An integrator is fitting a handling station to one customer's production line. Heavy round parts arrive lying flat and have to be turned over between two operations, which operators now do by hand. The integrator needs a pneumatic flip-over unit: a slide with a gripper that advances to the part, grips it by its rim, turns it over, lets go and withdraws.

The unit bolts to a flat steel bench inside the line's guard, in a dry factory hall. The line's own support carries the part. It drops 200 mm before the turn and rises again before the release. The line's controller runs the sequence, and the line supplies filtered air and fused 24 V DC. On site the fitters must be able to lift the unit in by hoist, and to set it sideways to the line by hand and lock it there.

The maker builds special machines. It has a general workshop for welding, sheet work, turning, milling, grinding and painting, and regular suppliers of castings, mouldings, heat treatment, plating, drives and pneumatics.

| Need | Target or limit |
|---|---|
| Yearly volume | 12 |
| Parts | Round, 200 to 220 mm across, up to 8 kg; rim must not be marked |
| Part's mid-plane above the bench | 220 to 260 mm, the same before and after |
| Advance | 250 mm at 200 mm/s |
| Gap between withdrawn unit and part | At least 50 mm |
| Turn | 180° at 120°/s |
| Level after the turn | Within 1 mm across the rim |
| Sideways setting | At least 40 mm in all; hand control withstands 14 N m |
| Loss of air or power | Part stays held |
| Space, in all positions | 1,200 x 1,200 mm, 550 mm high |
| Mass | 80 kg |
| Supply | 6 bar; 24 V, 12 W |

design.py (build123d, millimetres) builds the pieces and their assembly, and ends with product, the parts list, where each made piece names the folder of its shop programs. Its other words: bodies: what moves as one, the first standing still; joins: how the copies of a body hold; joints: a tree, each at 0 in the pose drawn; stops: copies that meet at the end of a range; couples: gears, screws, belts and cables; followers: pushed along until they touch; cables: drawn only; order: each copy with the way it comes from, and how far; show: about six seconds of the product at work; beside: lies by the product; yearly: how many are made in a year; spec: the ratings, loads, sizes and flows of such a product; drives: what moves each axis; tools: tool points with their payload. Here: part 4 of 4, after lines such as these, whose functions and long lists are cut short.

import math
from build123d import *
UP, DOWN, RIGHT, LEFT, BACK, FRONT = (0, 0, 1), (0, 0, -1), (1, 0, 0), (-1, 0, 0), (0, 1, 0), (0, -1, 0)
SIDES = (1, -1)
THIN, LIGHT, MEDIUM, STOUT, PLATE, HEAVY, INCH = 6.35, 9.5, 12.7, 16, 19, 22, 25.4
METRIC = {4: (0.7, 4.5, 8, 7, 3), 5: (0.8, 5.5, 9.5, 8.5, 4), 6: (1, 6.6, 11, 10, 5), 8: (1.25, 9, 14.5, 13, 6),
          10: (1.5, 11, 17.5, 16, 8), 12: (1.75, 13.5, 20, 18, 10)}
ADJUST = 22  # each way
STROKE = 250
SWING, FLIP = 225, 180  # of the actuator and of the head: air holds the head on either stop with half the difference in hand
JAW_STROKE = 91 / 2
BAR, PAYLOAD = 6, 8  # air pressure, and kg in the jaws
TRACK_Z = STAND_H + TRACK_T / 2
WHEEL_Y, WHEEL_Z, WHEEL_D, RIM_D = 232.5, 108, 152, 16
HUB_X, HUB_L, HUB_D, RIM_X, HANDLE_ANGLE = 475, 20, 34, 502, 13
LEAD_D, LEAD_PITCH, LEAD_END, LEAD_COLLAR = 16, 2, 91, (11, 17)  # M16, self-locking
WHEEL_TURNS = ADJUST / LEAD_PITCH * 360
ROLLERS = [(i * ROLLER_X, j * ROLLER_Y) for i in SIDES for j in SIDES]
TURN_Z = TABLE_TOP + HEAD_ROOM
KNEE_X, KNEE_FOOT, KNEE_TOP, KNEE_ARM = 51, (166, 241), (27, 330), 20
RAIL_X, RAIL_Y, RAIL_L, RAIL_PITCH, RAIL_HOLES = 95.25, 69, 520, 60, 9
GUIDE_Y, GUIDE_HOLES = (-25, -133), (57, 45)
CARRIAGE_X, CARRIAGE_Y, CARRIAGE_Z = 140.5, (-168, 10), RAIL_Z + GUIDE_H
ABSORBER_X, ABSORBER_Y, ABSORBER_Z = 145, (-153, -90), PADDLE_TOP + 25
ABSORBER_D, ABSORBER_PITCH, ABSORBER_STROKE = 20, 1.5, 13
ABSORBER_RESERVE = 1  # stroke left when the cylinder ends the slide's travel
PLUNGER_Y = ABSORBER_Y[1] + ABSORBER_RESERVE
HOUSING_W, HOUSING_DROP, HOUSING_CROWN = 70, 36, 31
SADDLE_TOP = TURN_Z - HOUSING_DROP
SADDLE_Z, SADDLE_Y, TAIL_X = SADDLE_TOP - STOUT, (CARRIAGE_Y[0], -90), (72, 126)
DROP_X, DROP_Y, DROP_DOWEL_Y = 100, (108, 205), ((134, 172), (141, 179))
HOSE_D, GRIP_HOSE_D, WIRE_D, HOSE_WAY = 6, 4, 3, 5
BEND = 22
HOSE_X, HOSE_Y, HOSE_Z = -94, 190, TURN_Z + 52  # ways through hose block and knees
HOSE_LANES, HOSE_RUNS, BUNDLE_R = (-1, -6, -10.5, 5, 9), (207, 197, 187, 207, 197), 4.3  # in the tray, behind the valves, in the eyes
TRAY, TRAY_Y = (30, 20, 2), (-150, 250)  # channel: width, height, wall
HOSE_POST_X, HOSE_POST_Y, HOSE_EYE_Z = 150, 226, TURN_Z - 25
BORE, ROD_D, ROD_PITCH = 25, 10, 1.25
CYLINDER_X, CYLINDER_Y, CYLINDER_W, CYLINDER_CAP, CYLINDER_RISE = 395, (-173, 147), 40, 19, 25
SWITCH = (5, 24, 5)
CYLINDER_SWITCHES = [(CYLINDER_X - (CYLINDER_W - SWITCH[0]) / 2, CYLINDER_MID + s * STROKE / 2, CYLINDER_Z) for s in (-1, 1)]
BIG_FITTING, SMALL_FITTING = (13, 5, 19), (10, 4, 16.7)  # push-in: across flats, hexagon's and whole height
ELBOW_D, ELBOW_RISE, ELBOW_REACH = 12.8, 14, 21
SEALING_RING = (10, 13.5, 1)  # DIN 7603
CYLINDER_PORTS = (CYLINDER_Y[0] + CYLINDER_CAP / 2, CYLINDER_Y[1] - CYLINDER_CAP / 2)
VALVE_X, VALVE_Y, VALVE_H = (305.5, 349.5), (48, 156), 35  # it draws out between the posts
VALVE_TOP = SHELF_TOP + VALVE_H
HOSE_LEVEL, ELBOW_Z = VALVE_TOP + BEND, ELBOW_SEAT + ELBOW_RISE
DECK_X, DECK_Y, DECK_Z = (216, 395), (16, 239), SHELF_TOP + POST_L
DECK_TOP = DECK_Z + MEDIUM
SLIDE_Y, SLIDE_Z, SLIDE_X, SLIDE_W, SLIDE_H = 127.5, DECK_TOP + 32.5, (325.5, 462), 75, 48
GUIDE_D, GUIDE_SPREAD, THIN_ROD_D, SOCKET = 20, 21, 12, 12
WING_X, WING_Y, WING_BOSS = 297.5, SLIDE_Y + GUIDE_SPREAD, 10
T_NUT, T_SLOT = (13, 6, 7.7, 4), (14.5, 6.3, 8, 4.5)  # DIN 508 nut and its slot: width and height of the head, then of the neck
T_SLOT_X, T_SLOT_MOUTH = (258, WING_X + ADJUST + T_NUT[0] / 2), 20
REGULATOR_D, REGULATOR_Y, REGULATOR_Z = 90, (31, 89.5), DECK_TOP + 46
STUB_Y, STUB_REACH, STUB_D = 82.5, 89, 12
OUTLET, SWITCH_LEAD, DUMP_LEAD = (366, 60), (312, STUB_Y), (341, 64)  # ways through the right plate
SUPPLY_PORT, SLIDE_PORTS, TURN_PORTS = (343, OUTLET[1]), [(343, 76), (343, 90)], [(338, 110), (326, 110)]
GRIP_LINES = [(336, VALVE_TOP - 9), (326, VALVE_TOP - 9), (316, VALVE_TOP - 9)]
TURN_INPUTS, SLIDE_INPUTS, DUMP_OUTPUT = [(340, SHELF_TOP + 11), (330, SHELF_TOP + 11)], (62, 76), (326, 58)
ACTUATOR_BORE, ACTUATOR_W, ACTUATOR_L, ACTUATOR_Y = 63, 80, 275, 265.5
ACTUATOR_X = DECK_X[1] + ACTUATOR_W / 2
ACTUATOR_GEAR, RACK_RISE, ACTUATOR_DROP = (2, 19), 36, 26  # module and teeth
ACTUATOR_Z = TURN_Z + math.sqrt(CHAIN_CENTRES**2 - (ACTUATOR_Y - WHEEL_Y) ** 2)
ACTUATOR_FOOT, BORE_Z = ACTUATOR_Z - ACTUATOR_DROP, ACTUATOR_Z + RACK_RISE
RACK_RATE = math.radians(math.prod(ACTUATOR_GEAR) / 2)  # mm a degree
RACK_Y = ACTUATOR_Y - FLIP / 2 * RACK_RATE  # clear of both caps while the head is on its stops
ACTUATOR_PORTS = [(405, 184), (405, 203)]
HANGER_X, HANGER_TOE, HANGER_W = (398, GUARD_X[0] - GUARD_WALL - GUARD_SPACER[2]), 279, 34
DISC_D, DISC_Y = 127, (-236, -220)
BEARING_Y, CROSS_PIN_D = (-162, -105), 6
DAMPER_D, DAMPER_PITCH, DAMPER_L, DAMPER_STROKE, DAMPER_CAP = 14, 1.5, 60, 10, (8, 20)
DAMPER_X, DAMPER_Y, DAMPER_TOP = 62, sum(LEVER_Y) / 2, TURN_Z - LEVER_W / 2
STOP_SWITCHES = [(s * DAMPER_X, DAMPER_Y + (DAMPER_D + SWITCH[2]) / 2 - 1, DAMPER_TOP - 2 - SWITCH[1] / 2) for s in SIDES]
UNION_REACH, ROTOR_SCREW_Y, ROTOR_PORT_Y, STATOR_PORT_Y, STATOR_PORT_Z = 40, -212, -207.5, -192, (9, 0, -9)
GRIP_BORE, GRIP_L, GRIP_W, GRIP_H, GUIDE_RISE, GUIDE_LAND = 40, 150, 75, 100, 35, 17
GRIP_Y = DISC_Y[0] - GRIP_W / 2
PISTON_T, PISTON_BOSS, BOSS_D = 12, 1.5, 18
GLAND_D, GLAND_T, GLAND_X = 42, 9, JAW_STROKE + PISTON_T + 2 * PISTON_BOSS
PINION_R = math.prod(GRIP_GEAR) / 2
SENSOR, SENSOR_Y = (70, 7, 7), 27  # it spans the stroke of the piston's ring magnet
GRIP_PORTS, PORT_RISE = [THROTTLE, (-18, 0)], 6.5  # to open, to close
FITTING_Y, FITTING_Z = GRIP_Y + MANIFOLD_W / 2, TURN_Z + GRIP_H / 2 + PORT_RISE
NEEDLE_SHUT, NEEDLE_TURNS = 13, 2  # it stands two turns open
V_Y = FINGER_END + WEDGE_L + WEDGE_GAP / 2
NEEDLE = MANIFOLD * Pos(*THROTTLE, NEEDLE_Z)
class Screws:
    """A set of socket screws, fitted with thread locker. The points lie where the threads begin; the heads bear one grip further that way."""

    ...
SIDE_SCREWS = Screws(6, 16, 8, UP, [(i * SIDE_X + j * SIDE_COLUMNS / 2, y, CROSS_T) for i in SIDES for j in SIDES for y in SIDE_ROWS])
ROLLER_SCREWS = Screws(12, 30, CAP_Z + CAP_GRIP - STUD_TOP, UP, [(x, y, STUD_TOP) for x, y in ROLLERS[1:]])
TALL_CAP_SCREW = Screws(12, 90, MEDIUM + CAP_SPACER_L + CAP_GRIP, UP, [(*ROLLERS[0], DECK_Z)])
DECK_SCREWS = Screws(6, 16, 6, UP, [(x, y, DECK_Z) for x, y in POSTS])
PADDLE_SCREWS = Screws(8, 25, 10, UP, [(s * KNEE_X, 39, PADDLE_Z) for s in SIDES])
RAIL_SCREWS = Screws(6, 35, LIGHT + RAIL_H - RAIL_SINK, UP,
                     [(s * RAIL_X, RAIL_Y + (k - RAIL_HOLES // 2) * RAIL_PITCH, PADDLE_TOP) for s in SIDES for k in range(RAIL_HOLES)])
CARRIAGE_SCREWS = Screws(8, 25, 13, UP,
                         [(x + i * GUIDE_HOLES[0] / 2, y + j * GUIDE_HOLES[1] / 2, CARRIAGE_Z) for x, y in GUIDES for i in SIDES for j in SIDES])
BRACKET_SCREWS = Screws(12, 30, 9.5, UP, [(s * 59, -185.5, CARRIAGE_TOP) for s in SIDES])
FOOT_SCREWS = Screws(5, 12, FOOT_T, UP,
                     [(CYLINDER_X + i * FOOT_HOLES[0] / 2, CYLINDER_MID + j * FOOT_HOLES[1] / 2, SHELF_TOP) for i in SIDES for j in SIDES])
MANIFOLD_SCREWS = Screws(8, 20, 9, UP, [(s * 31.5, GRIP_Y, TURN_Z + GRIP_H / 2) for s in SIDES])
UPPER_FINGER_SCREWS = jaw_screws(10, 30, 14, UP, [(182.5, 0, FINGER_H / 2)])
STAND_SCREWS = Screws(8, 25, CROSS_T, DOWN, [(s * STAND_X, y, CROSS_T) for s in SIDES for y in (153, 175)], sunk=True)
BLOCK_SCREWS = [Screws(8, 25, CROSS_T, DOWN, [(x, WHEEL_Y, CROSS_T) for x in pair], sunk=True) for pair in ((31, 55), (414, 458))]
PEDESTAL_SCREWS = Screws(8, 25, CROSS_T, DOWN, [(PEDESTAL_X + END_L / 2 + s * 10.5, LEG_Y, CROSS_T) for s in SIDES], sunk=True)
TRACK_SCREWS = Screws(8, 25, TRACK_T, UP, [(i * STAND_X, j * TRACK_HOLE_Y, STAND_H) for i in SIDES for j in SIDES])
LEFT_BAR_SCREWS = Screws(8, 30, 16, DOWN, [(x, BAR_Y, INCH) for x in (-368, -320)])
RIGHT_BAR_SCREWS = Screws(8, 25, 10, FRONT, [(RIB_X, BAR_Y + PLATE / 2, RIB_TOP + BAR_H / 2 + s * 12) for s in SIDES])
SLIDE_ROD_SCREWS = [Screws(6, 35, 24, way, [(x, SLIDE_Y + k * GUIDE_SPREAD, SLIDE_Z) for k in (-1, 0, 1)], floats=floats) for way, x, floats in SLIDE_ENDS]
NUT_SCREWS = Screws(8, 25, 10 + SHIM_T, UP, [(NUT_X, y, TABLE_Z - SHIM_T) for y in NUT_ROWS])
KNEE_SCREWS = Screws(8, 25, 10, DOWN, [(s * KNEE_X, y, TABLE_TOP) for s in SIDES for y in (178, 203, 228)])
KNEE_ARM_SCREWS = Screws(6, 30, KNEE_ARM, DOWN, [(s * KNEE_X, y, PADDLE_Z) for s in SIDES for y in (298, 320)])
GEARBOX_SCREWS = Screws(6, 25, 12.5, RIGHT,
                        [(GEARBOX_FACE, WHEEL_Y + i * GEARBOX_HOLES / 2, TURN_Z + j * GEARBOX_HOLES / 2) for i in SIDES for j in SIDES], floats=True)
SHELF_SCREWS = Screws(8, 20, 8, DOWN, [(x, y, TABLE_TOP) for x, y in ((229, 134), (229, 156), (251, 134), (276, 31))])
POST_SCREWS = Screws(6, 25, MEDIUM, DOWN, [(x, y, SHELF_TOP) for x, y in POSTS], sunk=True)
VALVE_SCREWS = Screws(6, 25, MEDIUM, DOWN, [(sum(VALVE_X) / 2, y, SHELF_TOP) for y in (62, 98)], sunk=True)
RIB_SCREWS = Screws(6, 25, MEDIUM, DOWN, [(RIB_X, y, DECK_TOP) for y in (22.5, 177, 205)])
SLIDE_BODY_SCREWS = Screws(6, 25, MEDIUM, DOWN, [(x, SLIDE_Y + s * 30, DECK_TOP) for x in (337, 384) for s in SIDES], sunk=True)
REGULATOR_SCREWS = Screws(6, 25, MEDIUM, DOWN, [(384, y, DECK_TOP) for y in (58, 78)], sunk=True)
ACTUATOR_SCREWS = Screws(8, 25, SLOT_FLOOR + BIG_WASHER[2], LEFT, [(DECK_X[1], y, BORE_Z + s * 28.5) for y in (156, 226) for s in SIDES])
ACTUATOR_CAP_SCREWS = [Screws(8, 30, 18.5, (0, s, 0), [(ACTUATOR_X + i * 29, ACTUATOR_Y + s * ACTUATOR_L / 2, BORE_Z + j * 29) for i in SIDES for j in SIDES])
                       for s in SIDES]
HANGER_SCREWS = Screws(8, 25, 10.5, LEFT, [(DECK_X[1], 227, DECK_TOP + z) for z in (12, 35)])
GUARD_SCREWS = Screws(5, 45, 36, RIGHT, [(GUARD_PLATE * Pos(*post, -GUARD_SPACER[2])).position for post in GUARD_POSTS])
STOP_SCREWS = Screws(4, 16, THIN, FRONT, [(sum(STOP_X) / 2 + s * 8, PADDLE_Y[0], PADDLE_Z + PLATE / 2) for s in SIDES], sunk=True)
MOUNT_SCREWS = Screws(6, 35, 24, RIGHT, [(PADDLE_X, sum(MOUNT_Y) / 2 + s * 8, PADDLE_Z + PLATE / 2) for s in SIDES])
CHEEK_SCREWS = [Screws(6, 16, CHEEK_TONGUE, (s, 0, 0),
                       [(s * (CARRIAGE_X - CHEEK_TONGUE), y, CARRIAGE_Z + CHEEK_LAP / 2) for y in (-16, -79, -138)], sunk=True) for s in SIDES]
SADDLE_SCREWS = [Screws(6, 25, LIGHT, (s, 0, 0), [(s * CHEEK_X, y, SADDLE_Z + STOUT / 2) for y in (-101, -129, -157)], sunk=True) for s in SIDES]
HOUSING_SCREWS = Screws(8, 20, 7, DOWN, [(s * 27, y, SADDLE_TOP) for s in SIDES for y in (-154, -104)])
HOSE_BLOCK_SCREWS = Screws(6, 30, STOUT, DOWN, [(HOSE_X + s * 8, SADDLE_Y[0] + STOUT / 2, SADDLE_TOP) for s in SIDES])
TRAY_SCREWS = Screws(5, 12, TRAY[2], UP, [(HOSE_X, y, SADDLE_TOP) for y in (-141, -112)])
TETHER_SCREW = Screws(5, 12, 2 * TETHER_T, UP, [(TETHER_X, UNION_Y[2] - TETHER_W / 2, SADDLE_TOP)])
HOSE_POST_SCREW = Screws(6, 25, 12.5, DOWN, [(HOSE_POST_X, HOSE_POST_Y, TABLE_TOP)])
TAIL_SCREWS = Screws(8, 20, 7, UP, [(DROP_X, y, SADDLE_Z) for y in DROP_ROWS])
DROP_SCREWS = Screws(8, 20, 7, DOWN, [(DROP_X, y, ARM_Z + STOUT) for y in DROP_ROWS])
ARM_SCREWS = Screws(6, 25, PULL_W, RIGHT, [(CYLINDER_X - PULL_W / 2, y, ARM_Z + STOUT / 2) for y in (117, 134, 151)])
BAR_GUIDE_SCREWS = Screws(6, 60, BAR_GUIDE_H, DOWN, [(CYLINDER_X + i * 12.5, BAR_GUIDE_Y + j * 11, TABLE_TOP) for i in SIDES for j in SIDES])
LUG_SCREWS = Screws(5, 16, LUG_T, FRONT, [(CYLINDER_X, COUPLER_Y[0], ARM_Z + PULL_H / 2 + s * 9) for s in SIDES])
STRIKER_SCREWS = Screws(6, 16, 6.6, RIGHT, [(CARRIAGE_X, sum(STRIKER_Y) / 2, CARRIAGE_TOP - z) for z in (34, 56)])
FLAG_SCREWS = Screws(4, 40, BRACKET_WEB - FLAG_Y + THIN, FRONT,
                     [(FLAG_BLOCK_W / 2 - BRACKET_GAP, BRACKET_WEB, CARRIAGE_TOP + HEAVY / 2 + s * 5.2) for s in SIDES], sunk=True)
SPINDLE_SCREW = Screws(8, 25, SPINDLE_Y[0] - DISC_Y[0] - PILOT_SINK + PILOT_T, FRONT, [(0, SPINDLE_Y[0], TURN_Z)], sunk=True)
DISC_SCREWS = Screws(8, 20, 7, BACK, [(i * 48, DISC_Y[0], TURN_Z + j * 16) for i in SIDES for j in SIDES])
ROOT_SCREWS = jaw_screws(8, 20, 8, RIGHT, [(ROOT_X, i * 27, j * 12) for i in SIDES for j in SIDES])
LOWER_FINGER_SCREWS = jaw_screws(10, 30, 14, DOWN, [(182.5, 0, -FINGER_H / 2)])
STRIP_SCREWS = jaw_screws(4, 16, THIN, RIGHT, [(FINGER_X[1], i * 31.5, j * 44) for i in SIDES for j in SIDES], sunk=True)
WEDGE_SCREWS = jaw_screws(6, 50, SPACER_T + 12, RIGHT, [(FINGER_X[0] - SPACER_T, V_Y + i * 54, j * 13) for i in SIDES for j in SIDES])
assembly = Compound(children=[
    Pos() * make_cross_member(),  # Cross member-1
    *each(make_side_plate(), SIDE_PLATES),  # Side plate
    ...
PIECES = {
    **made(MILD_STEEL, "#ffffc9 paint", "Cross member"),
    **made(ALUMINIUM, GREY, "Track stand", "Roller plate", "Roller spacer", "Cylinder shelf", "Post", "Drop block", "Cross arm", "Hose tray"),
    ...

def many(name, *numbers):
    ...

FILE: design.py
def copies(*items):
    """Copies' names from sets of screws, lists of names, and single names, where a bare name means its first copy."""
    names = []
    for item in items:
        names += item.copies if isinstance(item, Screws) else copies(*item) if isinstance(item, list) else [item if "-" in item else f"{item}-1"]
    return names


def jaw(n):
    pieces = ("Piston seal", "Root block", "Root strip", "Finger")
    sets = (ROOT_SCREWS, UPPER_FINGER_SCREWS, LOWER_FINGER_SCREWS, STRIP_SCREWS, WEDGE_SCREWS)
    return copies(GRIPPER_JAWS[n - 1], [f"{name}-{n}" for name in pieces], many("Dowel", 4 + 2 * n, 5 + 2 * n),
                  [many(name, 2 * n - 1, 2 * n) for name in ("Jaw spacer", "Wedge")], [pair[n - 1] for pair in sets])


PAIR, FOUR = (1, 2), (1, 2, 3, 4)
CYLINDER_CASE = copies("Cylinder body", many("Cylinder foot", *PAIR), "Cylinder rod seal", many("Cylinder switch", *PAIR))
CYLINDER_PISTON_ROD = copies("Cylinder rod", "Cylinder piston seal", "Cylinder wear strip")
ACTUATOR_CASE = copies("Actuator body", "Actuator front cap", "Actuator rear cap", many("Actuator bearing", *PAIR))
ACTUATOR_PISTONS = copies("Actuator rack", many("Actuator seal", *PAIR))
GRIPPER_CASE = copies("Gripper body", "Jaw sensor", many("Rod seal", *PAIR))
GRIPPER_JAWS = copies("Gripper right jaw", "Gripper left jaw")

BODIES = {
    "frame": copies("Cross member"),
    "handwheel": copies("Handwheel", "Wheel shaft", "Flexible shaft", "Lead screw", "Stop collar", "Spring pin", many("Set screw M6", 1, 2, 3)),
    "wing screw": copies("Wing screw"),
    "table": copies(
        "Roller plate", "Lead nut", "Nut shim", [many(name, *FOUR) for name in ("Roller stud", "Roller spacer", "Roller cap", "Post", "Dowel", "Sealing ring")],
        many("Roller bearing inner", *range(1, 9)), "Roller post", "Cap spacer", "Cylinder shelf", "Right plate", "Rib", "Side bar", "Slide body",
        many("Guide bush", *FOUR), "Regulator", "Valve terminal", "Paddle", "End stop", "Absorber mount", "Absorber body", "Absorber nut",
        [many(name, *PAIR) for name in ("Roller bush", "Eccentric bush", "Knee", "Rail riser", "Rail", "Elbow", "Actuator fitting", "Hanger bush", "Guard spacer")],
        CYLINDER_CASE, ACTUATOR_CASE, "Shaft hanger", "Gearbox case", "Chain", "Chain guard", "Guard plate", "Grease nipple", "Hose post",
        "Jack screw", "Jack nut", many("Slot washer", *FOUR), many("Bar guide", *PAIR),
        ROLLER_SCREWS, TALL_CAP_SCREW, DECK_SCREWS, PADDLE_SCREWS, RAIL_SCREWS, FOOT_SCREWS, RIGHT_BAR_SCREWS, NUT_SCREWS, KNEE_SCREWS, KNEE_ARM_SCREWS,
        GEARBOX_SCREWS, SHELF_SCREWS, POST_SCREWS, VALVE_SCREWS, RIB_SCREWS, SLIDE_BODY_SCREWS, REGULATOR_SCREWS, ACTUATOR_SCREWS, HANGER_SCREWS,
        ACTUATOR_CAP_SCREWS, STOP_SCREWS, MOUNT_SCREWS, GUARD_SCREWS, BAR_GUIDE_SCREWS, HOSE_POST_SCREW, GEARBOX_SCREWS.washers),
    **{f"roller {n}": copies(f"Roller-{n}", f"Circlip 42-{n}", many("Roller bearing outer", 2 * n - 1, 2 * n)) for n in FOUR},
    "carriage": copies(
        "Carriage", many("Ball block", *FOUR), "Right cheek", "Left cheek", "Saddle", "Hose block", "Hose tray", "Drop block", "Cross arm", "Pull bar", "Rod lug",
        "Rod coupler", many("Rod nut", *PAIR), CYLINDER_PISTON_ROD, "Striker", "Front bracket", "Flag block", "Flag", "Spindle housing",
        [many(name, *PAIR) for name in ("Turn stop", "Turn stop switch", "Turn stop nut")], "Union stator", many("Dowel", 14, 15, 16, 17),
        many("Spindle bearing outer", *PAIR), "Bearing spacer", "Circlip 47", CARRIAGE_SCREWS, BRACKET_SCREWS, CHEEK_SCREWS, SADDLE_SCREWS,
        HOUSING_SCREWS, HOSE_BLOCK_SCREWS, TRAY_SCREWS, TETHER_SCREW, TAIL_SCREWS, DROP_SCREWS, ARM_SCREWS, LUG_SCREWS, STRIKER_SCREWS, FLAG_SCREWS),
    "plunger": copies("Absorber plunger"),
    **{f"stop plunger {n}": copies(f"Turn stop plunger-{n}") for n in PAIR},
    "head": copies(
        "Spindle", "Splined shaft", "Coupling", "Shaft circlip", many("Key 8", 2, 3), "Stop lever", "Disc", "Pilot washer", "Dowel-5", "Union rotor",
        many("Set screw M5", 4, 5), GRIPPER_CASE, "Manifold", SPINDLE_SCREW, DISC_SCREWS, MANIFOLD_SCREWS,
        [many(name, *PAIR) for name in ("Spindle bearing inner", "Coupling pin", "Gripper fitting", "Fitting seal", "Port seal")]),
    "throttle screw": copies("Throttle screw", "Throttle seal"),
    "right jaw": jaw(1),
    "left jaw": jaw(2),
    "pinion": copies("Pinion"),
    "gearbox output": copies("Gearbox output"),
    "cross shaft": copies("Cross shaft", "Gearbox input", "Shaft sprocket", many("Key 5", *PAIR), many("Set screw M5", 2, 3)),
    "actuator shaft": copies("Actuator shaft", "Drive sprocket", "Key 8", "Set screw M5"),
    "actuator rack": ACTUATOR_PISTONS,
}


def joint(name, kind, on, moves, point, axis, *span, **more):
    return {"name": name, "type": kind, "on": on, "moves": moves, "at": point, "axis": axis, **({"range": span} if span else {}), **more}


JOINTS = [
    joint("clamp", "screw", "frame", "wing screw", (WING_X, WING_Y, SLIDE_Z), UP, 0, 360 * (T_NUT[1] + T_NUT[3]), pitch=1, comes_out=True),
    joint("handwheel", "hinge", "frame", "handwheel", (HUB_X, WHEEL_Y, WHEEL_Z), RIGHT, -WHEEL_TURNS, WHEEL_TURNS, after={"clamp": 360}),
    # The self-locking lead screw holds the table; the wing screw keeps it from moving in the thread's play
    joint("adjust", "slide", "frame", "table", (SLIDE_X[0], SLIDE_Y, SLIDE_Z), RIGHT, -ADJUST, ADJUST, holds_by=copies("Clamp shoe", "Right plate")),
    joint("slide", "slide", "table", "carriage", (RAIL_X, GUIDE_Y[0], CARRIAGE_Z), BACK, 0, STROKE),
    joint("turn", "hinge", "carriage", "head", (0, BEARING_Y[0], TURN_Z), FRONT, 0, FLIP),
    joint("grip", "slide", "head", "right jaw", (GLAND_X, GRIP_Y, TURN_Z), LEFT, 0, JAW_STROKE),
    joint("left jaw", "slide", "head", "left jaw", (-GLAND_X, GRIP_Y, TURN_Z), RIGHT, 0, JAW_STROKE),
    joint("pinion", "hinge", "head", "pinion", (0, GRIP_Y, TURN_Z - GUIDE_RISE), UP),
    joint("gearbox output", "hinge", "table", "gearbox output", (0, WHEEL_Y, TURN_Z), FRONT),
    joint("cross shaft", "hinge", "table", "cross shaft", (HANGER_X[0], WHEEL_Y, TURN_Z), LEFT),
    joint("actuator shaft", "hinge", "table", "actuator shaft", (ACTUATOR_X, ACTUATOR_Y, ACTUATOR_Z), LEFT),
    joint("actuator rack", "slide", "table", "actuator rack", (ACTUATOR_X, RACK_Y, BORE_Z), BACK, 0, FLIP * RACK_RATE),
    joint("plunger", "slide", "table", "plunger", (ABSORBER_X, PLUNGER_Y, ABSORBER_Z), BACK, 0, ABSORBER_STROKE - ABSORBER_RESERVE),
    joint("stop plunger 1", "slide", "carriage", "stop plunger 1", (DAMPER_X, DAMPER_Y, DAMPER_TOP), UP, 0, DAMPER_STROKE),
    joint("stop plunger 2", "slide", "carriage", "stop plunger 2", (-DAMPER_X, DAMPER_Y, DAMPER_TOP), UP, -DAMPER_STROKE, 0),
    joint("throttle", "screw", "head", "throttle screw", tuple(NEEDLE.position), UP, -360 * NEEDLE_TURNS, 360 * 5, pitch=METRIC[5][0], comes_out=True),
    *[joint(f"roller {n}", "hinge", "table", f"roller {n}", (x, y, TRACK_Z), UP) for n, (x, y) in zip(FOUR, ROLLERS)],
]
COUPLES = [
    {"follows": "adjust", "drive": "handwheel", "ratio": -LEAD_PITCH / 360, "between": ["Lead nut-1", "Lead screw-1"]},
    {"follows": "pinion", "drive": "grip", "ratio": math.degrees(1 / PINION_R), "between": ["Pinion-1", GRIPPER_JAWS[0]]},
    {"follows": "left jaw", "drive": "pinion", "ratio": math.radians(PINION_R), "between": [GRIPPER_JAWS[1], "Pinion-1"]},
    # The turn's train is listed from the head back; its power runs from the rack to the head
    {"follows": "gearbox output", "drive": "turn", "ratio": 1, "between": ["Gearbox output-1", "Splined shaft-1"], "unit": True},  # a ball spline
    {"follows": "cross shaft", "drive": "gearbox output", "ratio": 1, "between": ["Gearbox input-1", "Gearbox output-1"], "unit": True},
    {"follows": "actuator shaft", "drive": "cross shaft", "between": ["Drive sprocket-1", "Shaft sprocket-1"], "belt": "Chain-1"},
    {"follows": "actuator rack", "drive": "actuator shaft", "ratio": RACK_RATE, "between": ["Actuator rack-1", "Actuator shaft-1"]},
    *[{"follows": f"roller {n}", "drive": "adjust", "between": [f"Roller-{n}", f"Track-{2 - n % 2}"], "friction": True} for n in FOUR],
]


# Hoses and leads

def line(d, *points):
    """A hose or lead through (x, y, z, direction) on the table, or on the body that a fifth entry names."""
    return {"d": d, "finish": "#b5b5b8 plastic",
            "through": [[body[0] if body else "table", (x, y, z), way] for x, y, z, way, *body in points]}


def slide_hose(k, *run):
    (x, y), s = SLIDE_PORTS[k], 2 * k - 1
    return line(HOSE_D, (x, y, VALVE_TOP, UP), (x + BEND, y, ELBOW_Z, RIGHT), *run, (CYLINDER_X, CYLINDER_PORTS[k] - s * ELBOW_REACH, ELBOW_Z, (0, s, 0)))


def turn_hose(k):
    (x, y), (port_x, port_y) = TURN_PORTS[k], ACTUATOR_PORTS[k]
    return line(HOSE_D, (x, y, VALVE_TOP, UP), (x, y + BEND, HOSE_LEVEL, BACK), (x, port_y - BEND, HOSE_LEVEL, BACK), (x + BEND, port_y, HOSE_LEVEL, RIGHT),
                (port_x - BEND, port_y, HOSE_LEVEL, RIGHT), (port_x, port_y, HOSE_LEVEL + BEND, UP),
                (port_x, port_y, ACTUATOR_FOOT - SEALING_RING[2] - BIG_FITTING[2], UP))


def in_bundle(k):
    """Where a line lies in an eye: across, and up."""
    return tuple(Vector(BUNDLE_R, 0).rotate(Axis.Z, 360 * k / len(HOSE_LANES)))[:2]


def carriage_line(k, d, *end):
    """Through the hose post and both knees, and round a loop that rolls in the tray."""
    # The loop is drawn on the table; it rolls back by half of the slide's stroke
    (x, z), lane, run, (across, up) = (GRIP_LINES + TURN_INPUTS)[k], HOSE_X + HOSE_LANES[k], HOSE_RUNS[k], in_bundle(k)
    floor = SADDLE_TOP + TRAY[2] + GRIP_HOSE_D
    loop_y, loop_r = TRAY_Y[1] - STOUT, (HOSE_Z - floor) / 2
    on_table = [(x, VALVE_Y[1], z, BACK), (x, run - BEND, z, BACK), (x - BEND, run, z, LEFT),
                *[(HOSE_POST_X + s * STOUT / 2, HOSE_POST_Y + across, HOSE_EYE_Z + up, LEFT) for s in SIDES],
                (DROP_X + up, HOSE_Y + STOUT + across, TURN_Z + STOUT, UP), *[(s * (KNEE_X + MEDIUM), HOSE_Y + across, HOSE_Z + up, LEFT) for s in SIDES],
                (lane, loop_y, HOSE_Z, BACK), (lane, loop_y + loop_r, floor + loop_r, DOWN), (lane, loop_y, floor, FRONT)]
    return line(d, *on_table, *[(*point, "carriage") for point in ((lane, SADDLE_Y[1], floor, FRONT), *end)])


def union_line(k, d):
    across, up = in_bundle(k)
    return carriage_line(k, d, *[(HOSE_X + across, SADDLE_Y[0] + y, TURN_Z + up, FRONT) for y in (STOUT, 0)],
                         (-UNION_REACH, STATOR_PORT_Y, TURN_Z + STATOR_PORT_Z[k], RIGHT))

def stop_leads():
    """Over the tray's wall to the left stop, and on under the lever's hub to the right one."""
    (x, y, _), high, low, past = STOP_SWITCHES[0], SADDLE_TOP + TRAY[1] + WIRE_D, SADDLE_TOP + 9, HOUSING_W / 2 + 11
    left, right = ((HOSE_X + lane, SADDLE_Y[1] - 24, high, FRONT) for lane in HOSE_LANES[3:])
    return [carriage_line(3, WIRE_D, left, (-x, y + SWITCH[2] / 2, high, FRONT)),
            carriage_line(4, WIRE_D, right, (-x, sum(SADDLE_Y) / 2, high, RIGHT), (-past, DAMPER_Y + 11, low, FRONT),
                          *[(s * HOUSING_W / 2, DAMPER_Y, low, RIGHT) for s in (-1, 1)], (x - SWITCH[0] / 2, y, low, RIGHT))]


def head_lines():
    """From the union's rotor to the gripper; they turn with it as one, and unplug at the rotor."""
    sensor_y, port_z = GRIP_Y + SENSOR_Y, TURN_Z + UNION_REACH
    bow = (ROTOR_PORT_Y - sensor_y) / 2
    hoses = [[(x, ROTOR_PORT_Y, port_z, UP), (x, ROTOR_PORT_Y, FITTING_Z + DISC_Y[1] - ROTOR_PORT_Y, UP), (x, DISC_Y[1], FITTING_Z, FRONT),
              (x, FITTING_Y + SMALL_FITTING[2], FITTING_Z, FRONT)] for x, _ in GRIP_PORTS]
    lead = [(UNION_REACH, ROTOR_PORT_Y, TURN_Z, RIGHT), (GRIP_L / 2, ROTOR_PORT_Y, TURN_Z, RIGHT), (GRIP_L / 2 + bow, sensor_y + bow, TURN_Z, FRONT),
            (GRIP_L / 2, sensor_y, TURN_Z, LEFT), (SENSOR[0], sensor_y, TURN_Z, LEFT)]
    return [line(d, *[(*point, "head") for point in way]) for d, way in zip((GRIP_HOSE_D, GRIP_HOSE_D, WIRE_D), (*hoses, lead))]


def cylinder_lead(k):
    (x, y, z), s = CYLINDER_SWITCHES[k], 1 - 2 * k
    return line(WIRE_D, (x, y + s * SWITCH[1] / 2, z, (0, s, 0)), (x, SLIDE_INPUTS[k] - s * STOUT, z, (0, s, 0)), (VALVE_X[1], SLIDE_INPUTS[k], z, LEFT))


# Air: 6 bar from the line into the regulator's inlet; its dump valve vents the terminal when the line's stop button or guard drops the valve rail.
# Supply: 24 V from the line's controller, fused there at 2 A, through the valve terminal's M12 plug; valve rail 0.4 A behind the safety relay, sensor rail 0.1 A.
# The dump valve's coil has its own lead from the terminal's output, on the valve rail; the regulator's pressure switch is on input 7.
# Slide: 5/3 valve, two hoses to the cylinder's elbows; two cylinder switches on inputs 1 and 2.
# Turn: 5/3 valve, two hoses to the actuator's fittings; the switches of the head's two stops on inputs 3 and 4.
# Double pilot checks shut the air in both sides of slide and turn at a stop: they stand, and start again against a cushion, through the exhaust throttles.
# Before service, with the line's air shut off, each drive's hand valve on the terminal vents both of its sides at once.
# A vented drive has no cushion: it is pushed to an end by hand, and the controller first presses it against that end, before any stroke.
# Grip: detented 5/2 valve, two hoses through the rotary union to the manifold; jaw sensor through the union's slip ring on inputs 5 and 6.
# The gripper's own pilot checks hold the work without air, power or hose.
# The controller turns only while the slide is out and the line's support has dropped 200 under the work,
# and draws the slide in only while a stop's switch shows the jaws level.
CABLES = [
    line(HOSE_D, (*OUTLET, DECK_TOP, DOWN), (*OUTLET, DECK_Z, DOWN), (*SUPPLY_PORT, VALVE_TOP, DOWN)),
    line(WIRE_D, (*SWITCH_LEAD, REGULATOR_Z - STUB_D / 2, DOWN), (*SWITCH_LEAD, VALVE_TOP, DOWN)),
    line(WIRE_D, (*DUMP_LEAD, REGULATOR_Z - 12, DOWN), (*DUMP_LEAD, DECK_Z, DOWN), (*DUMP_OUTPUT, VALVE_TOP, DOWN)),
    slide_hose(0, (CYLINDER_X + 16 - BEND, SLIDE_PORTS[0][1], ELBOW_Z, RIGHT), (CYLINDER_X + 16, SLIDE_PORTS[0][1] - BEND, ELBOW_Z, FRONT),
               (CYLINDER_X + 16, CYLINDER_PORTS[0] + 65, ELBOW_Z, FRONT)),
    slide_hose(1),
    *[lead(k) for lead in (turn_hose, cylinder_lead) for k in (0, 1)],
    *[union_line(k, d) for k, d in enumerate((GRIP_HOSE_D, GRIP_HOSE_D, WIRE_D))],
    *stop_leads(),
    *head_lines(),
]


# Order of assembly

def put(way, travel, *items):
    return {"put": copies(*items), "from": way, "travel": travel}


def first(*items):
    return {"put": copies(*items)}


def drive_in(*sets):
    return [put(screws.way, screws.length + 2 * screws.size, names) for screws in sets for names in (screws.washers, screws.copies) if names]


def group(name, way, travel, *steps):
    """Built aside, then brought in."""
    return [{"group": name, "steps": list(steps)}, {"put": [f"@{name}"], "from": way, "travel": travel}]


def roller_steps(n):
    bearings = [put(UP, 40, f"Roller bearing inner-{k}", f"Roller bearing outer-{k}") for k in (2 * n - 1, 2 * n)]
    return group(f"roller {n}", DOWN, 60, first(f"Roller-{n}"), *bearings, put(UP, 20, f"Circlip 42-{n}"), put(DOWN, 100, f"Roller stud-{n}"),
                 put(UP, 70, f"Roller spacer-{n}"))


def finger_steps(n, out, back):
    return [*group(f"root block {n}", out, 20, first(f"Root block-{n}"), put(back, 20, many("Dowel", 4 + 2 * n, 5 + 2 * n))), *drive_in(ROOT_SCREWS[n - 1]),
            put(out, 30, f"Finger-{n}"), *drive_in(UPPER_FINGER_SCREWS[n - 1], LOWER_FINGER_SCREWS[n - 1]), put(out, 20, f"Root strip-{n}"),
            *drive_in(STRIP_SCREWS[n - 1]), put(back, 20, many("Jaw spacer", 2 * n - 1, 2 * n)), put(back, 20, many("Wedge", 2 * n - 1, 2 * n)),
            *drive_in(WEDGE_SCREWS[n - 1])]


DECK_STEPS = group(
    "right plate", UP, 60, first("Right plate"), put(DOWN, 20, many("Post", *FOUR)), *drive_in(DECK_SCREWS),
    put(UP, 20, "Slide body"), put(LEFT, 30, many("Guide bush", 1, 2)), put(RIGHT, 30, many("Guide bush", 3, 4)), *drive_in(SLIDE_BODY_SCREWS),
    put(BACK, 20, "Grease nipple"), put(UP, 60, "Regulator"), *drive_in(REGULATOR_SCREWS), put(UP, 110, "Rib"), *drive_in(RIB_SCREWS),
    put(UP, 60, "Side bar-1"), *drive_in(RIGHT_BAR_SCREWS),
    # The actuator comes with its cap screws in
    *group("actuator", RIGHT, 100, first(ACTUATOR_CASE, ACTUATOR_PISTONS, "Actuator shaft"), *drive_in(*ACTUATOR_CAP_SCREWS)),
    put(LEFT, 20, many("Slot washer", *FOUR)), *drive_in(ACTUATOR_SCREWS),
    put(DOWN, 20, many("Sealing ring", 3, 4)), put(DOWN, 20, many("Actuator fitting", *PAIR)))
SHELF_STEPS = group(
    "shelf", UP, 110, first("Cylinder shelf"), put(UP, 50, CYLINDER_CASE, CYLINDER_PISTON_ROD), *drive_in(FOOT_SCREWS),
    put(UP, 20, many("Sealing ring", *PAIR)), put(UP, 20, many("Elbow", *PAIR)), put(FRONT, 30, "Rod nut-1"), put(FRONT, 30, "Rod coupler"),
    *DECK_STEPS, *drive_in(POST_SCREWS))
SADDLE_STEPS = group(
    "saddle", UP, 60, first("Saddle"),
    *group("drop block", DOWN, 20, first("Drop block"), put(UP, 20, many("Dowel", 14, 15)), put(DOWN, 20, many("Dowel", 16, 17))), *drive_in(TAIL_SCREWS),
    put(UP, 20, "Hose block", "Hose tray", "Spindle housing"), *drive_in(HOSE_BLOCK_SCREWS, TRAY_SCREWS, HOUSING_SCREWS),
    # The coupling's first pin is pressed in on the bench, over a hollow anvil, until it stands out alike on both sides
    *group("spindle", FRONT, 120, first("Spindle"), put(BACK, 110, "Spindle bearing inner-1", "Spindle bearing outer-1"), put(BACK, 100, "Bearing spacer"),
           put(BACK, 50, "Spindle bearing inner-2", "Spindle bearing outer-2"), put(BACK, 40, "Shaft circlip"),
           put(BACK, 30, "Coupling"), put(UP, 45, "Coupling pin-1")),
    put(FRONT, 80, "Circlip 47"),
    # Each stop is screwed in until the jaws lie level on it, then locked
    *[put(UP, 50, [f"{name}-{n}" for name in ("Turn stop", "Turn stop plunger", "Turn stop switch")]) for n in PAIR], put(DOWN, 25, many("Turn stop nut", *PAIR)),
    put(UP, 20, many("Key 8", 2, 3)), put(FRONT, 70, "Stop lever"),
    *group("disc", FRONT, 60, first("Disc"), put(FRONT, 20, "Dowel-5"), put(BACK, 30, "Union rotor", "Union stator"), put(DOWN, 20, "Set screw M5-4")),
    put(FRONT, 20, "Pilot washer"), *drive_in(SPINDLE_SCREW, TETHER_SCREW))
CROSS_SHAFT_STEPS = group(
    "cross shaft", RIGHT, 45, first("Shaft hanger"), put(LEFT, 20, "Hanger bush-1"), put(RIGHT, 20, "Hanger bush-2"), put(LEFT, 90, "Cross shaft"),
    *group("jack screw", DOWN, 30, first("Jack screw"), put(UP, 30, "Jack nut")),
    put(UP, 20, many("Key 5", *PAIR)), put(RIGHT, 20, many("Guard spacer", *PAIR)), put(RIGHT, 30, "Guard plate"),
    put(RIGHT, 40, "Shaft sprocket"), put(BACK, 20, "Set screw M5-2"))
TABLE_STEPS = group(
    "table", RIGHT, 620, first("Roller plate"), put(UP, 30, many("Roller bush", *PAIR), many("Eccentric bush", *PAIR)),
    *[step for n in FOUR for step in roller_steps(n)],
    put(UP, 30, "Roller post", "Hose post", many("Roller cap", 2, 3, 4)), *drive_in(ROLLER_SCREWS, HOSE_POST_SCREW),
    *SHELF_STEPS, *drive_in(SHELF_SCREWS), put(UP, 20, "Cap spacer"), put(UP, 20, "Roller cap-1"), *drive_in(TALL_CAP_SCREW),
    *group("pull bar", FRONT, 30, first("Pull bar"), put(FRONT, 20, "Rod lug"), *drive_in(LUG_SCREWS)), put(FRONT, 20, "Rod nut-2"),
    put(BACK, 150, "Cross arm"), *drive_in(ARM_SCREWS), *SADDLE_STEPS, *drive_in(DROP_SCREWS),
    # The pull bar's screws get their last turn once it lies in its guides
    put(RIGHT, 20, "Bar guide-1"), put(LEFT, 20, "Bar guide-2"), *drive_in(BAR_GUIDE_SCREWS), put(UP, 60, many("Knee", *PAIR)), *drive_in(KNEE_SCREWS))
LEAD_SCREW_STEPS = group(
    "lead screw", BACK, 60, first("Screw block"), put(LEFT, 30, "Flanged bush-3"), put(RIGHT, 30, "Flanged bush-4"), put(LEFT, 85, "Lead screw"),
    put(LEFT, 70, "Lead nut"), put(LEFT, 30, "Stop collar"), put(UP, 30, "Spring pin"))
GRIPPER_STEPS = group(
    "gripper", FRONT, 20, first(GRIPPER_CASE, GRIPPER_JAWS, many("Piston seal", *PAIR), "Pinion"), put(BACK, 20, "Set screw M5-5"),
    put(UP, 20, many("Port seal", *PAIR)), put(UP, 20, "Manifold"), *drive_in(MANIFOLD_SCREWS),
    *group("throttle", UP, 25, first("Throttle screw"), put(UP, 10, "Throttle seal")),
    put(BACK, 20, many("Fitting seal", *PAIR)), put(BACK, 20, many("Gripper fitting", *PAIR)))

ORDER = [  # on trestles, as some screws go in from below
    first("Cross member"),
    put(UP, 30, many("Track stand", *PAIR), many("Side plate", *PAIR)), put(UP, 30, "Side bar-2"), *drive_in(STAND_SCREWS, SIDE_SCREWS, LEFT_BAR_SCREWS),
    put(UP, 20, many("Dowel", 10, 11, 12, 13)), put(UP, 30, many("Track", *PAIR)), *drive_in(TRACK_SCREWS),
    *TABLE_STEPS,

    *LEAD_SCREW_STEPS, *drive_in(BLOCK_SCREWS[0]), put(BACK, 55, "Nut shim"), *drive_in(NUT_SCREWS),
    # The gearbox's screws get their last turn once the cross shaft is in; the coupling takes up what it is off the spindle's line
    put(BACK, 370, "Gearbox case", "Gearbox input", "Gearbox output", "Splined shaft"), put(RIGHT, 45, "Coupling pin-2"), *drive_in(GEARBOX_SCREWS),
    *CROSS_SHAFT_STEPS, *drive_in(HANGER_SCREWS), put(BACK, 20, "Set screw M5-3"),
    put(UP, 20, "Key 8-1"), put(RIGHT, 60, "Drive sprocket"), put(FRONT, 20, "Set screw M5-1"),

    put(RIGHT, 30, "Flexible shaft"),
    *group("wheel block", BACK, 50, first("Wheel block"), put(LEFT, 30, "Flanged bush-1"), put(RIGHT, 30, "Flanged bush-2")), *drive_in(BLOCK_SCREWS[1]),
    *group("handwheel", RIGHT, 170, first("Wheel shaft"), put(RIGHT, 30, "Handwheel"), put(UP, 20, "Set screw M6-3")),
    put(UP, 12, many("Set screw M6", 1, 2)),
    {"put": copies("T nut"), "path": [(T_SLOT_X[0] - WING_X, 0, 0), (0, 0, 30)]},
    put(RIGHT, 210, "Slide rod", "Clamp rod"), put(LEFT, 15, "Slide end block"), put(RIGHT, 210, "Slide tie rod"), put(RIGHT, 60, "Slide pedestal"),
    *drive_in(PEDESTAL_SCREWS, *SLIDE_ROD_SCREWS[::-1]), put(BACK, 30, "Clamp shoe"), put(UP, 55, "Wing screw"),

    # The right rail lies against its shoulder; the left one's screws get their last turn as the carriage is run along
    put(UP, 30, "Paddle"), *drive_in(PADDLE_SCREWS, KNEE_ARM_SCREWS), put(UP, 20, many("Dowel", *FOUR)), put(UP, 20, many("Rail riser", *PAIR)),
    put(UP, 20, many("Rail", *PAIR)), *drive_in(RAIL_SCREWS), put(FRONT, 220, many("Ball block", *FOUR)), put(FRONT, 20, "End stop"), *drive_in(STOP_SCREWS),
    put(UP, 30, "Carriage"), *drive_in(CARRIAGE_SCREWS), put(RIGHT, 20, "Right cheek"), put(LEFT, 20, "Left cheek"), *drive_in(*CHEEK_SCREWS, *SADDLE_SCREWS),
    put(RIGHT, 30, "Absorber mount"), *drive_in(MOUNT_SCREWS), put(FRONT, 80, "Absorber body", "Absorber plunger"), put(FRONT, 30, "Absorber nut"),
    put(RIGHT, 20, "Striker"), *drive_in(STRIKER_SCREWS), put(UP, 20, "Front bracket"), *drive_in(BRACKET_SCREWS),
    put(FRONT, 30, "Flag block"), put(FRONT, 20, "Flag"), *drive_in(FLAG_SCREWS),
    {"put": copies("Chain"), "in_place": "opened"}, put(RIGHT, 60, "Chain guard"), *drive_in(GUARD_SCREWS),
    put(FRONT, 145, "Valve terminal"), *drive_in(VALVE_SCREWS),

    *GRIPPER_STEPS, *[{"put": DISC_SCREWS.copies[1 - s:3 - s], "path": [(0, 30, 0), (s * 150, 0, 0)]} for s in SIDES],
    *finger_steps(1, RIGHT, LEFT), *finger_steps(2, LEFT, RIGHT),
    put(UP, 30, "Flanged bush-5"),
]


def joined(how, holder, *items):
    return [[name, *copies(holder), how] for name in copies(*items)]


JOINS = [
    # Bushes and spring pins come oversize for their seats; they are drawn at the seats' size
    *joined("press", "Wheel block", many("Flanged bush", 1, 2)),
    *joined("press", "Screw block", many("Flanged bush", 3, 4)),
    *joined("press", "Slide body", many("Guide bush", *FOUR)),
    *joined("press", "Shaft hanger", many("Hanger bush", *PAIR)),
    *joined("press", "Paddle", many("Dowel", *FOUR)),
    *joined("press", "Disc", "Dowel-5"),
    *[join for n in PAIR for name, k in (("Root block", 4), ("Track stand", 8))
      for join in joined("press", f"{name}-{n}", many("Dowel", k + 2 * n, k + 2 * n + 1))],
    *joined("press", "Drop block", many("Dowel", 14, 15, 16, 17)),
    *joined("press", "Spindle", many("Spindle bearing inner", *PAIR), "Coupling pin-1"),
    *joined("press", "Splined shaft", "Coupling pin-2"),
    *joined("press", "Lead screw", "Spring pin"),
    *[join for n in FOUR for join in joined("press", f"Roller-{n}", many("Roller bearing outer", 2 * n - 1, 2 * n))],
]


def stop(name, where, *pair):
    return {"joint": name, "at": where, "between": copies(*pair)}


def piston_force(bore, rod=0):
    return round(BAR / 10 * math.pi / 4 * (bore**2 - rod**2))


TURN_TORQUE = piston_force(ACTUATOR_BORE) * math.prod(ACTUATOR_GEAR) // 2000

product = {
    "name": "Pneumatic flip-over unit with slide and wide gripper",
    "yearly": 12,
    "pieces": PIECES,
    "bodies": BODIES,
    "joins": JOINS,
    "joints": JOINTS,
    "couples": COUPLES,
    "stops": [stop("clamp", 0, "Wing screw", "Clamp rod"), stop("throttle", -360 * NEEDLE_TURNS, "Throttle screw", "Manifold"),
              stop("adjust", -ADJUST, "Lead nut", "Stop collar"), stop("adjust", ADJUST, "Lead nut", "Lead screw"),
              stop("turn", 0, "Stop lever", "Turn stop-1"), stop("turn", FLIP, "Stop lever", "Turn stop-2"),
              stop("slide", 0, "Cylinder rod", "Cylinder body"), stop("slide", STROKE, "Cylinder rod", "Cylinder body"),
              stop("grip", 0, "Gripper right jaw", "Gripper body"), stop("grip", JAW_STROKE, *GRIPPER_JAWS)],
    "followers": [{"joint": "plunger", "between": copies("Absorber plunger", "Striker"), "toward": 1},
                  *[{"joint": f"stop plunger {n}", "between": copies(f"Turn stop plunger-{n}", "Stop lever"), "toward": 1} for n in PAIR]],
    # A cylinder holds its force for good: rated is the rod side's, peak the full bore's
    "drives": [
        {"joint": "slide", "by": copies("Cylinder body", "Cylinder rod"), "rated": piston_force(BORE, ROD_D), "peak": piston_force(BORE), "speed": 200},
        {"joint": "turn", "by": copies("Actuator body", "Actuator shaft"), "rated": TURN_TORQUE, "peak": TURN_TORQUE, "speed": 120},
        {"joint": "grip", "by": copies("Gripper body", "Gripper right jaw"), "rated": piston_force(GRIP_BORE, THIN_ROD_D), "peak": piston_force(GRIP_BORE), "speed": 100},
    ],
    "tools": [{"on": "Gripper body-1", "at": (0, GRIP_Y + V_Y, TURN_Z), "payload_kg": PAYLOAD}],
    "cables": CABLES,
    "order": ORDER,
    "beside": ["Flanged bush-5"],  # a spare
    "show": [{"move": {name: to}, "seconds": seconds} for name, to, seconds in (
        ("grip", 40, 0.5), ("turn", FLIP, 1.5), ("grip", 0, 0.5), ("slide", STROKE, 1.3),
        ("clamp", 360, 0.4), ("handwheel", 4 * 360, 1.4), ("clamp", 0, 0.4), ("slide", 0, 1.3))],
    "spec": {
        "grams": 75000 + 5000,
        "volts": 24,
        "watts": 12,
        "loads": [{"in": "Gripper body-1", "bar": BAR}, {"on": "Wedge-1", "newtons": PAYLOAD * 9.81 / 2, "way": DOWN},
                  {"on": "Wedge-2", "newtons": piston_force(GRIP_BORE, THIN_ROD_D), "way": RIGHT}, {"joint": "handwheel", "newton_metres": 14}],
        "flows": [{"of": "air", "bar": BAR, "in": (x, FITTING_Y + 8, FITTING_Z), "out": (room, GRIP_Y + 15, TURN_Z), "bore": 2}
                  for (x, _), room in zip(GRIP_PORTS, (0, GLAND_X - PISTON_BOSS / 2))],
    },
}
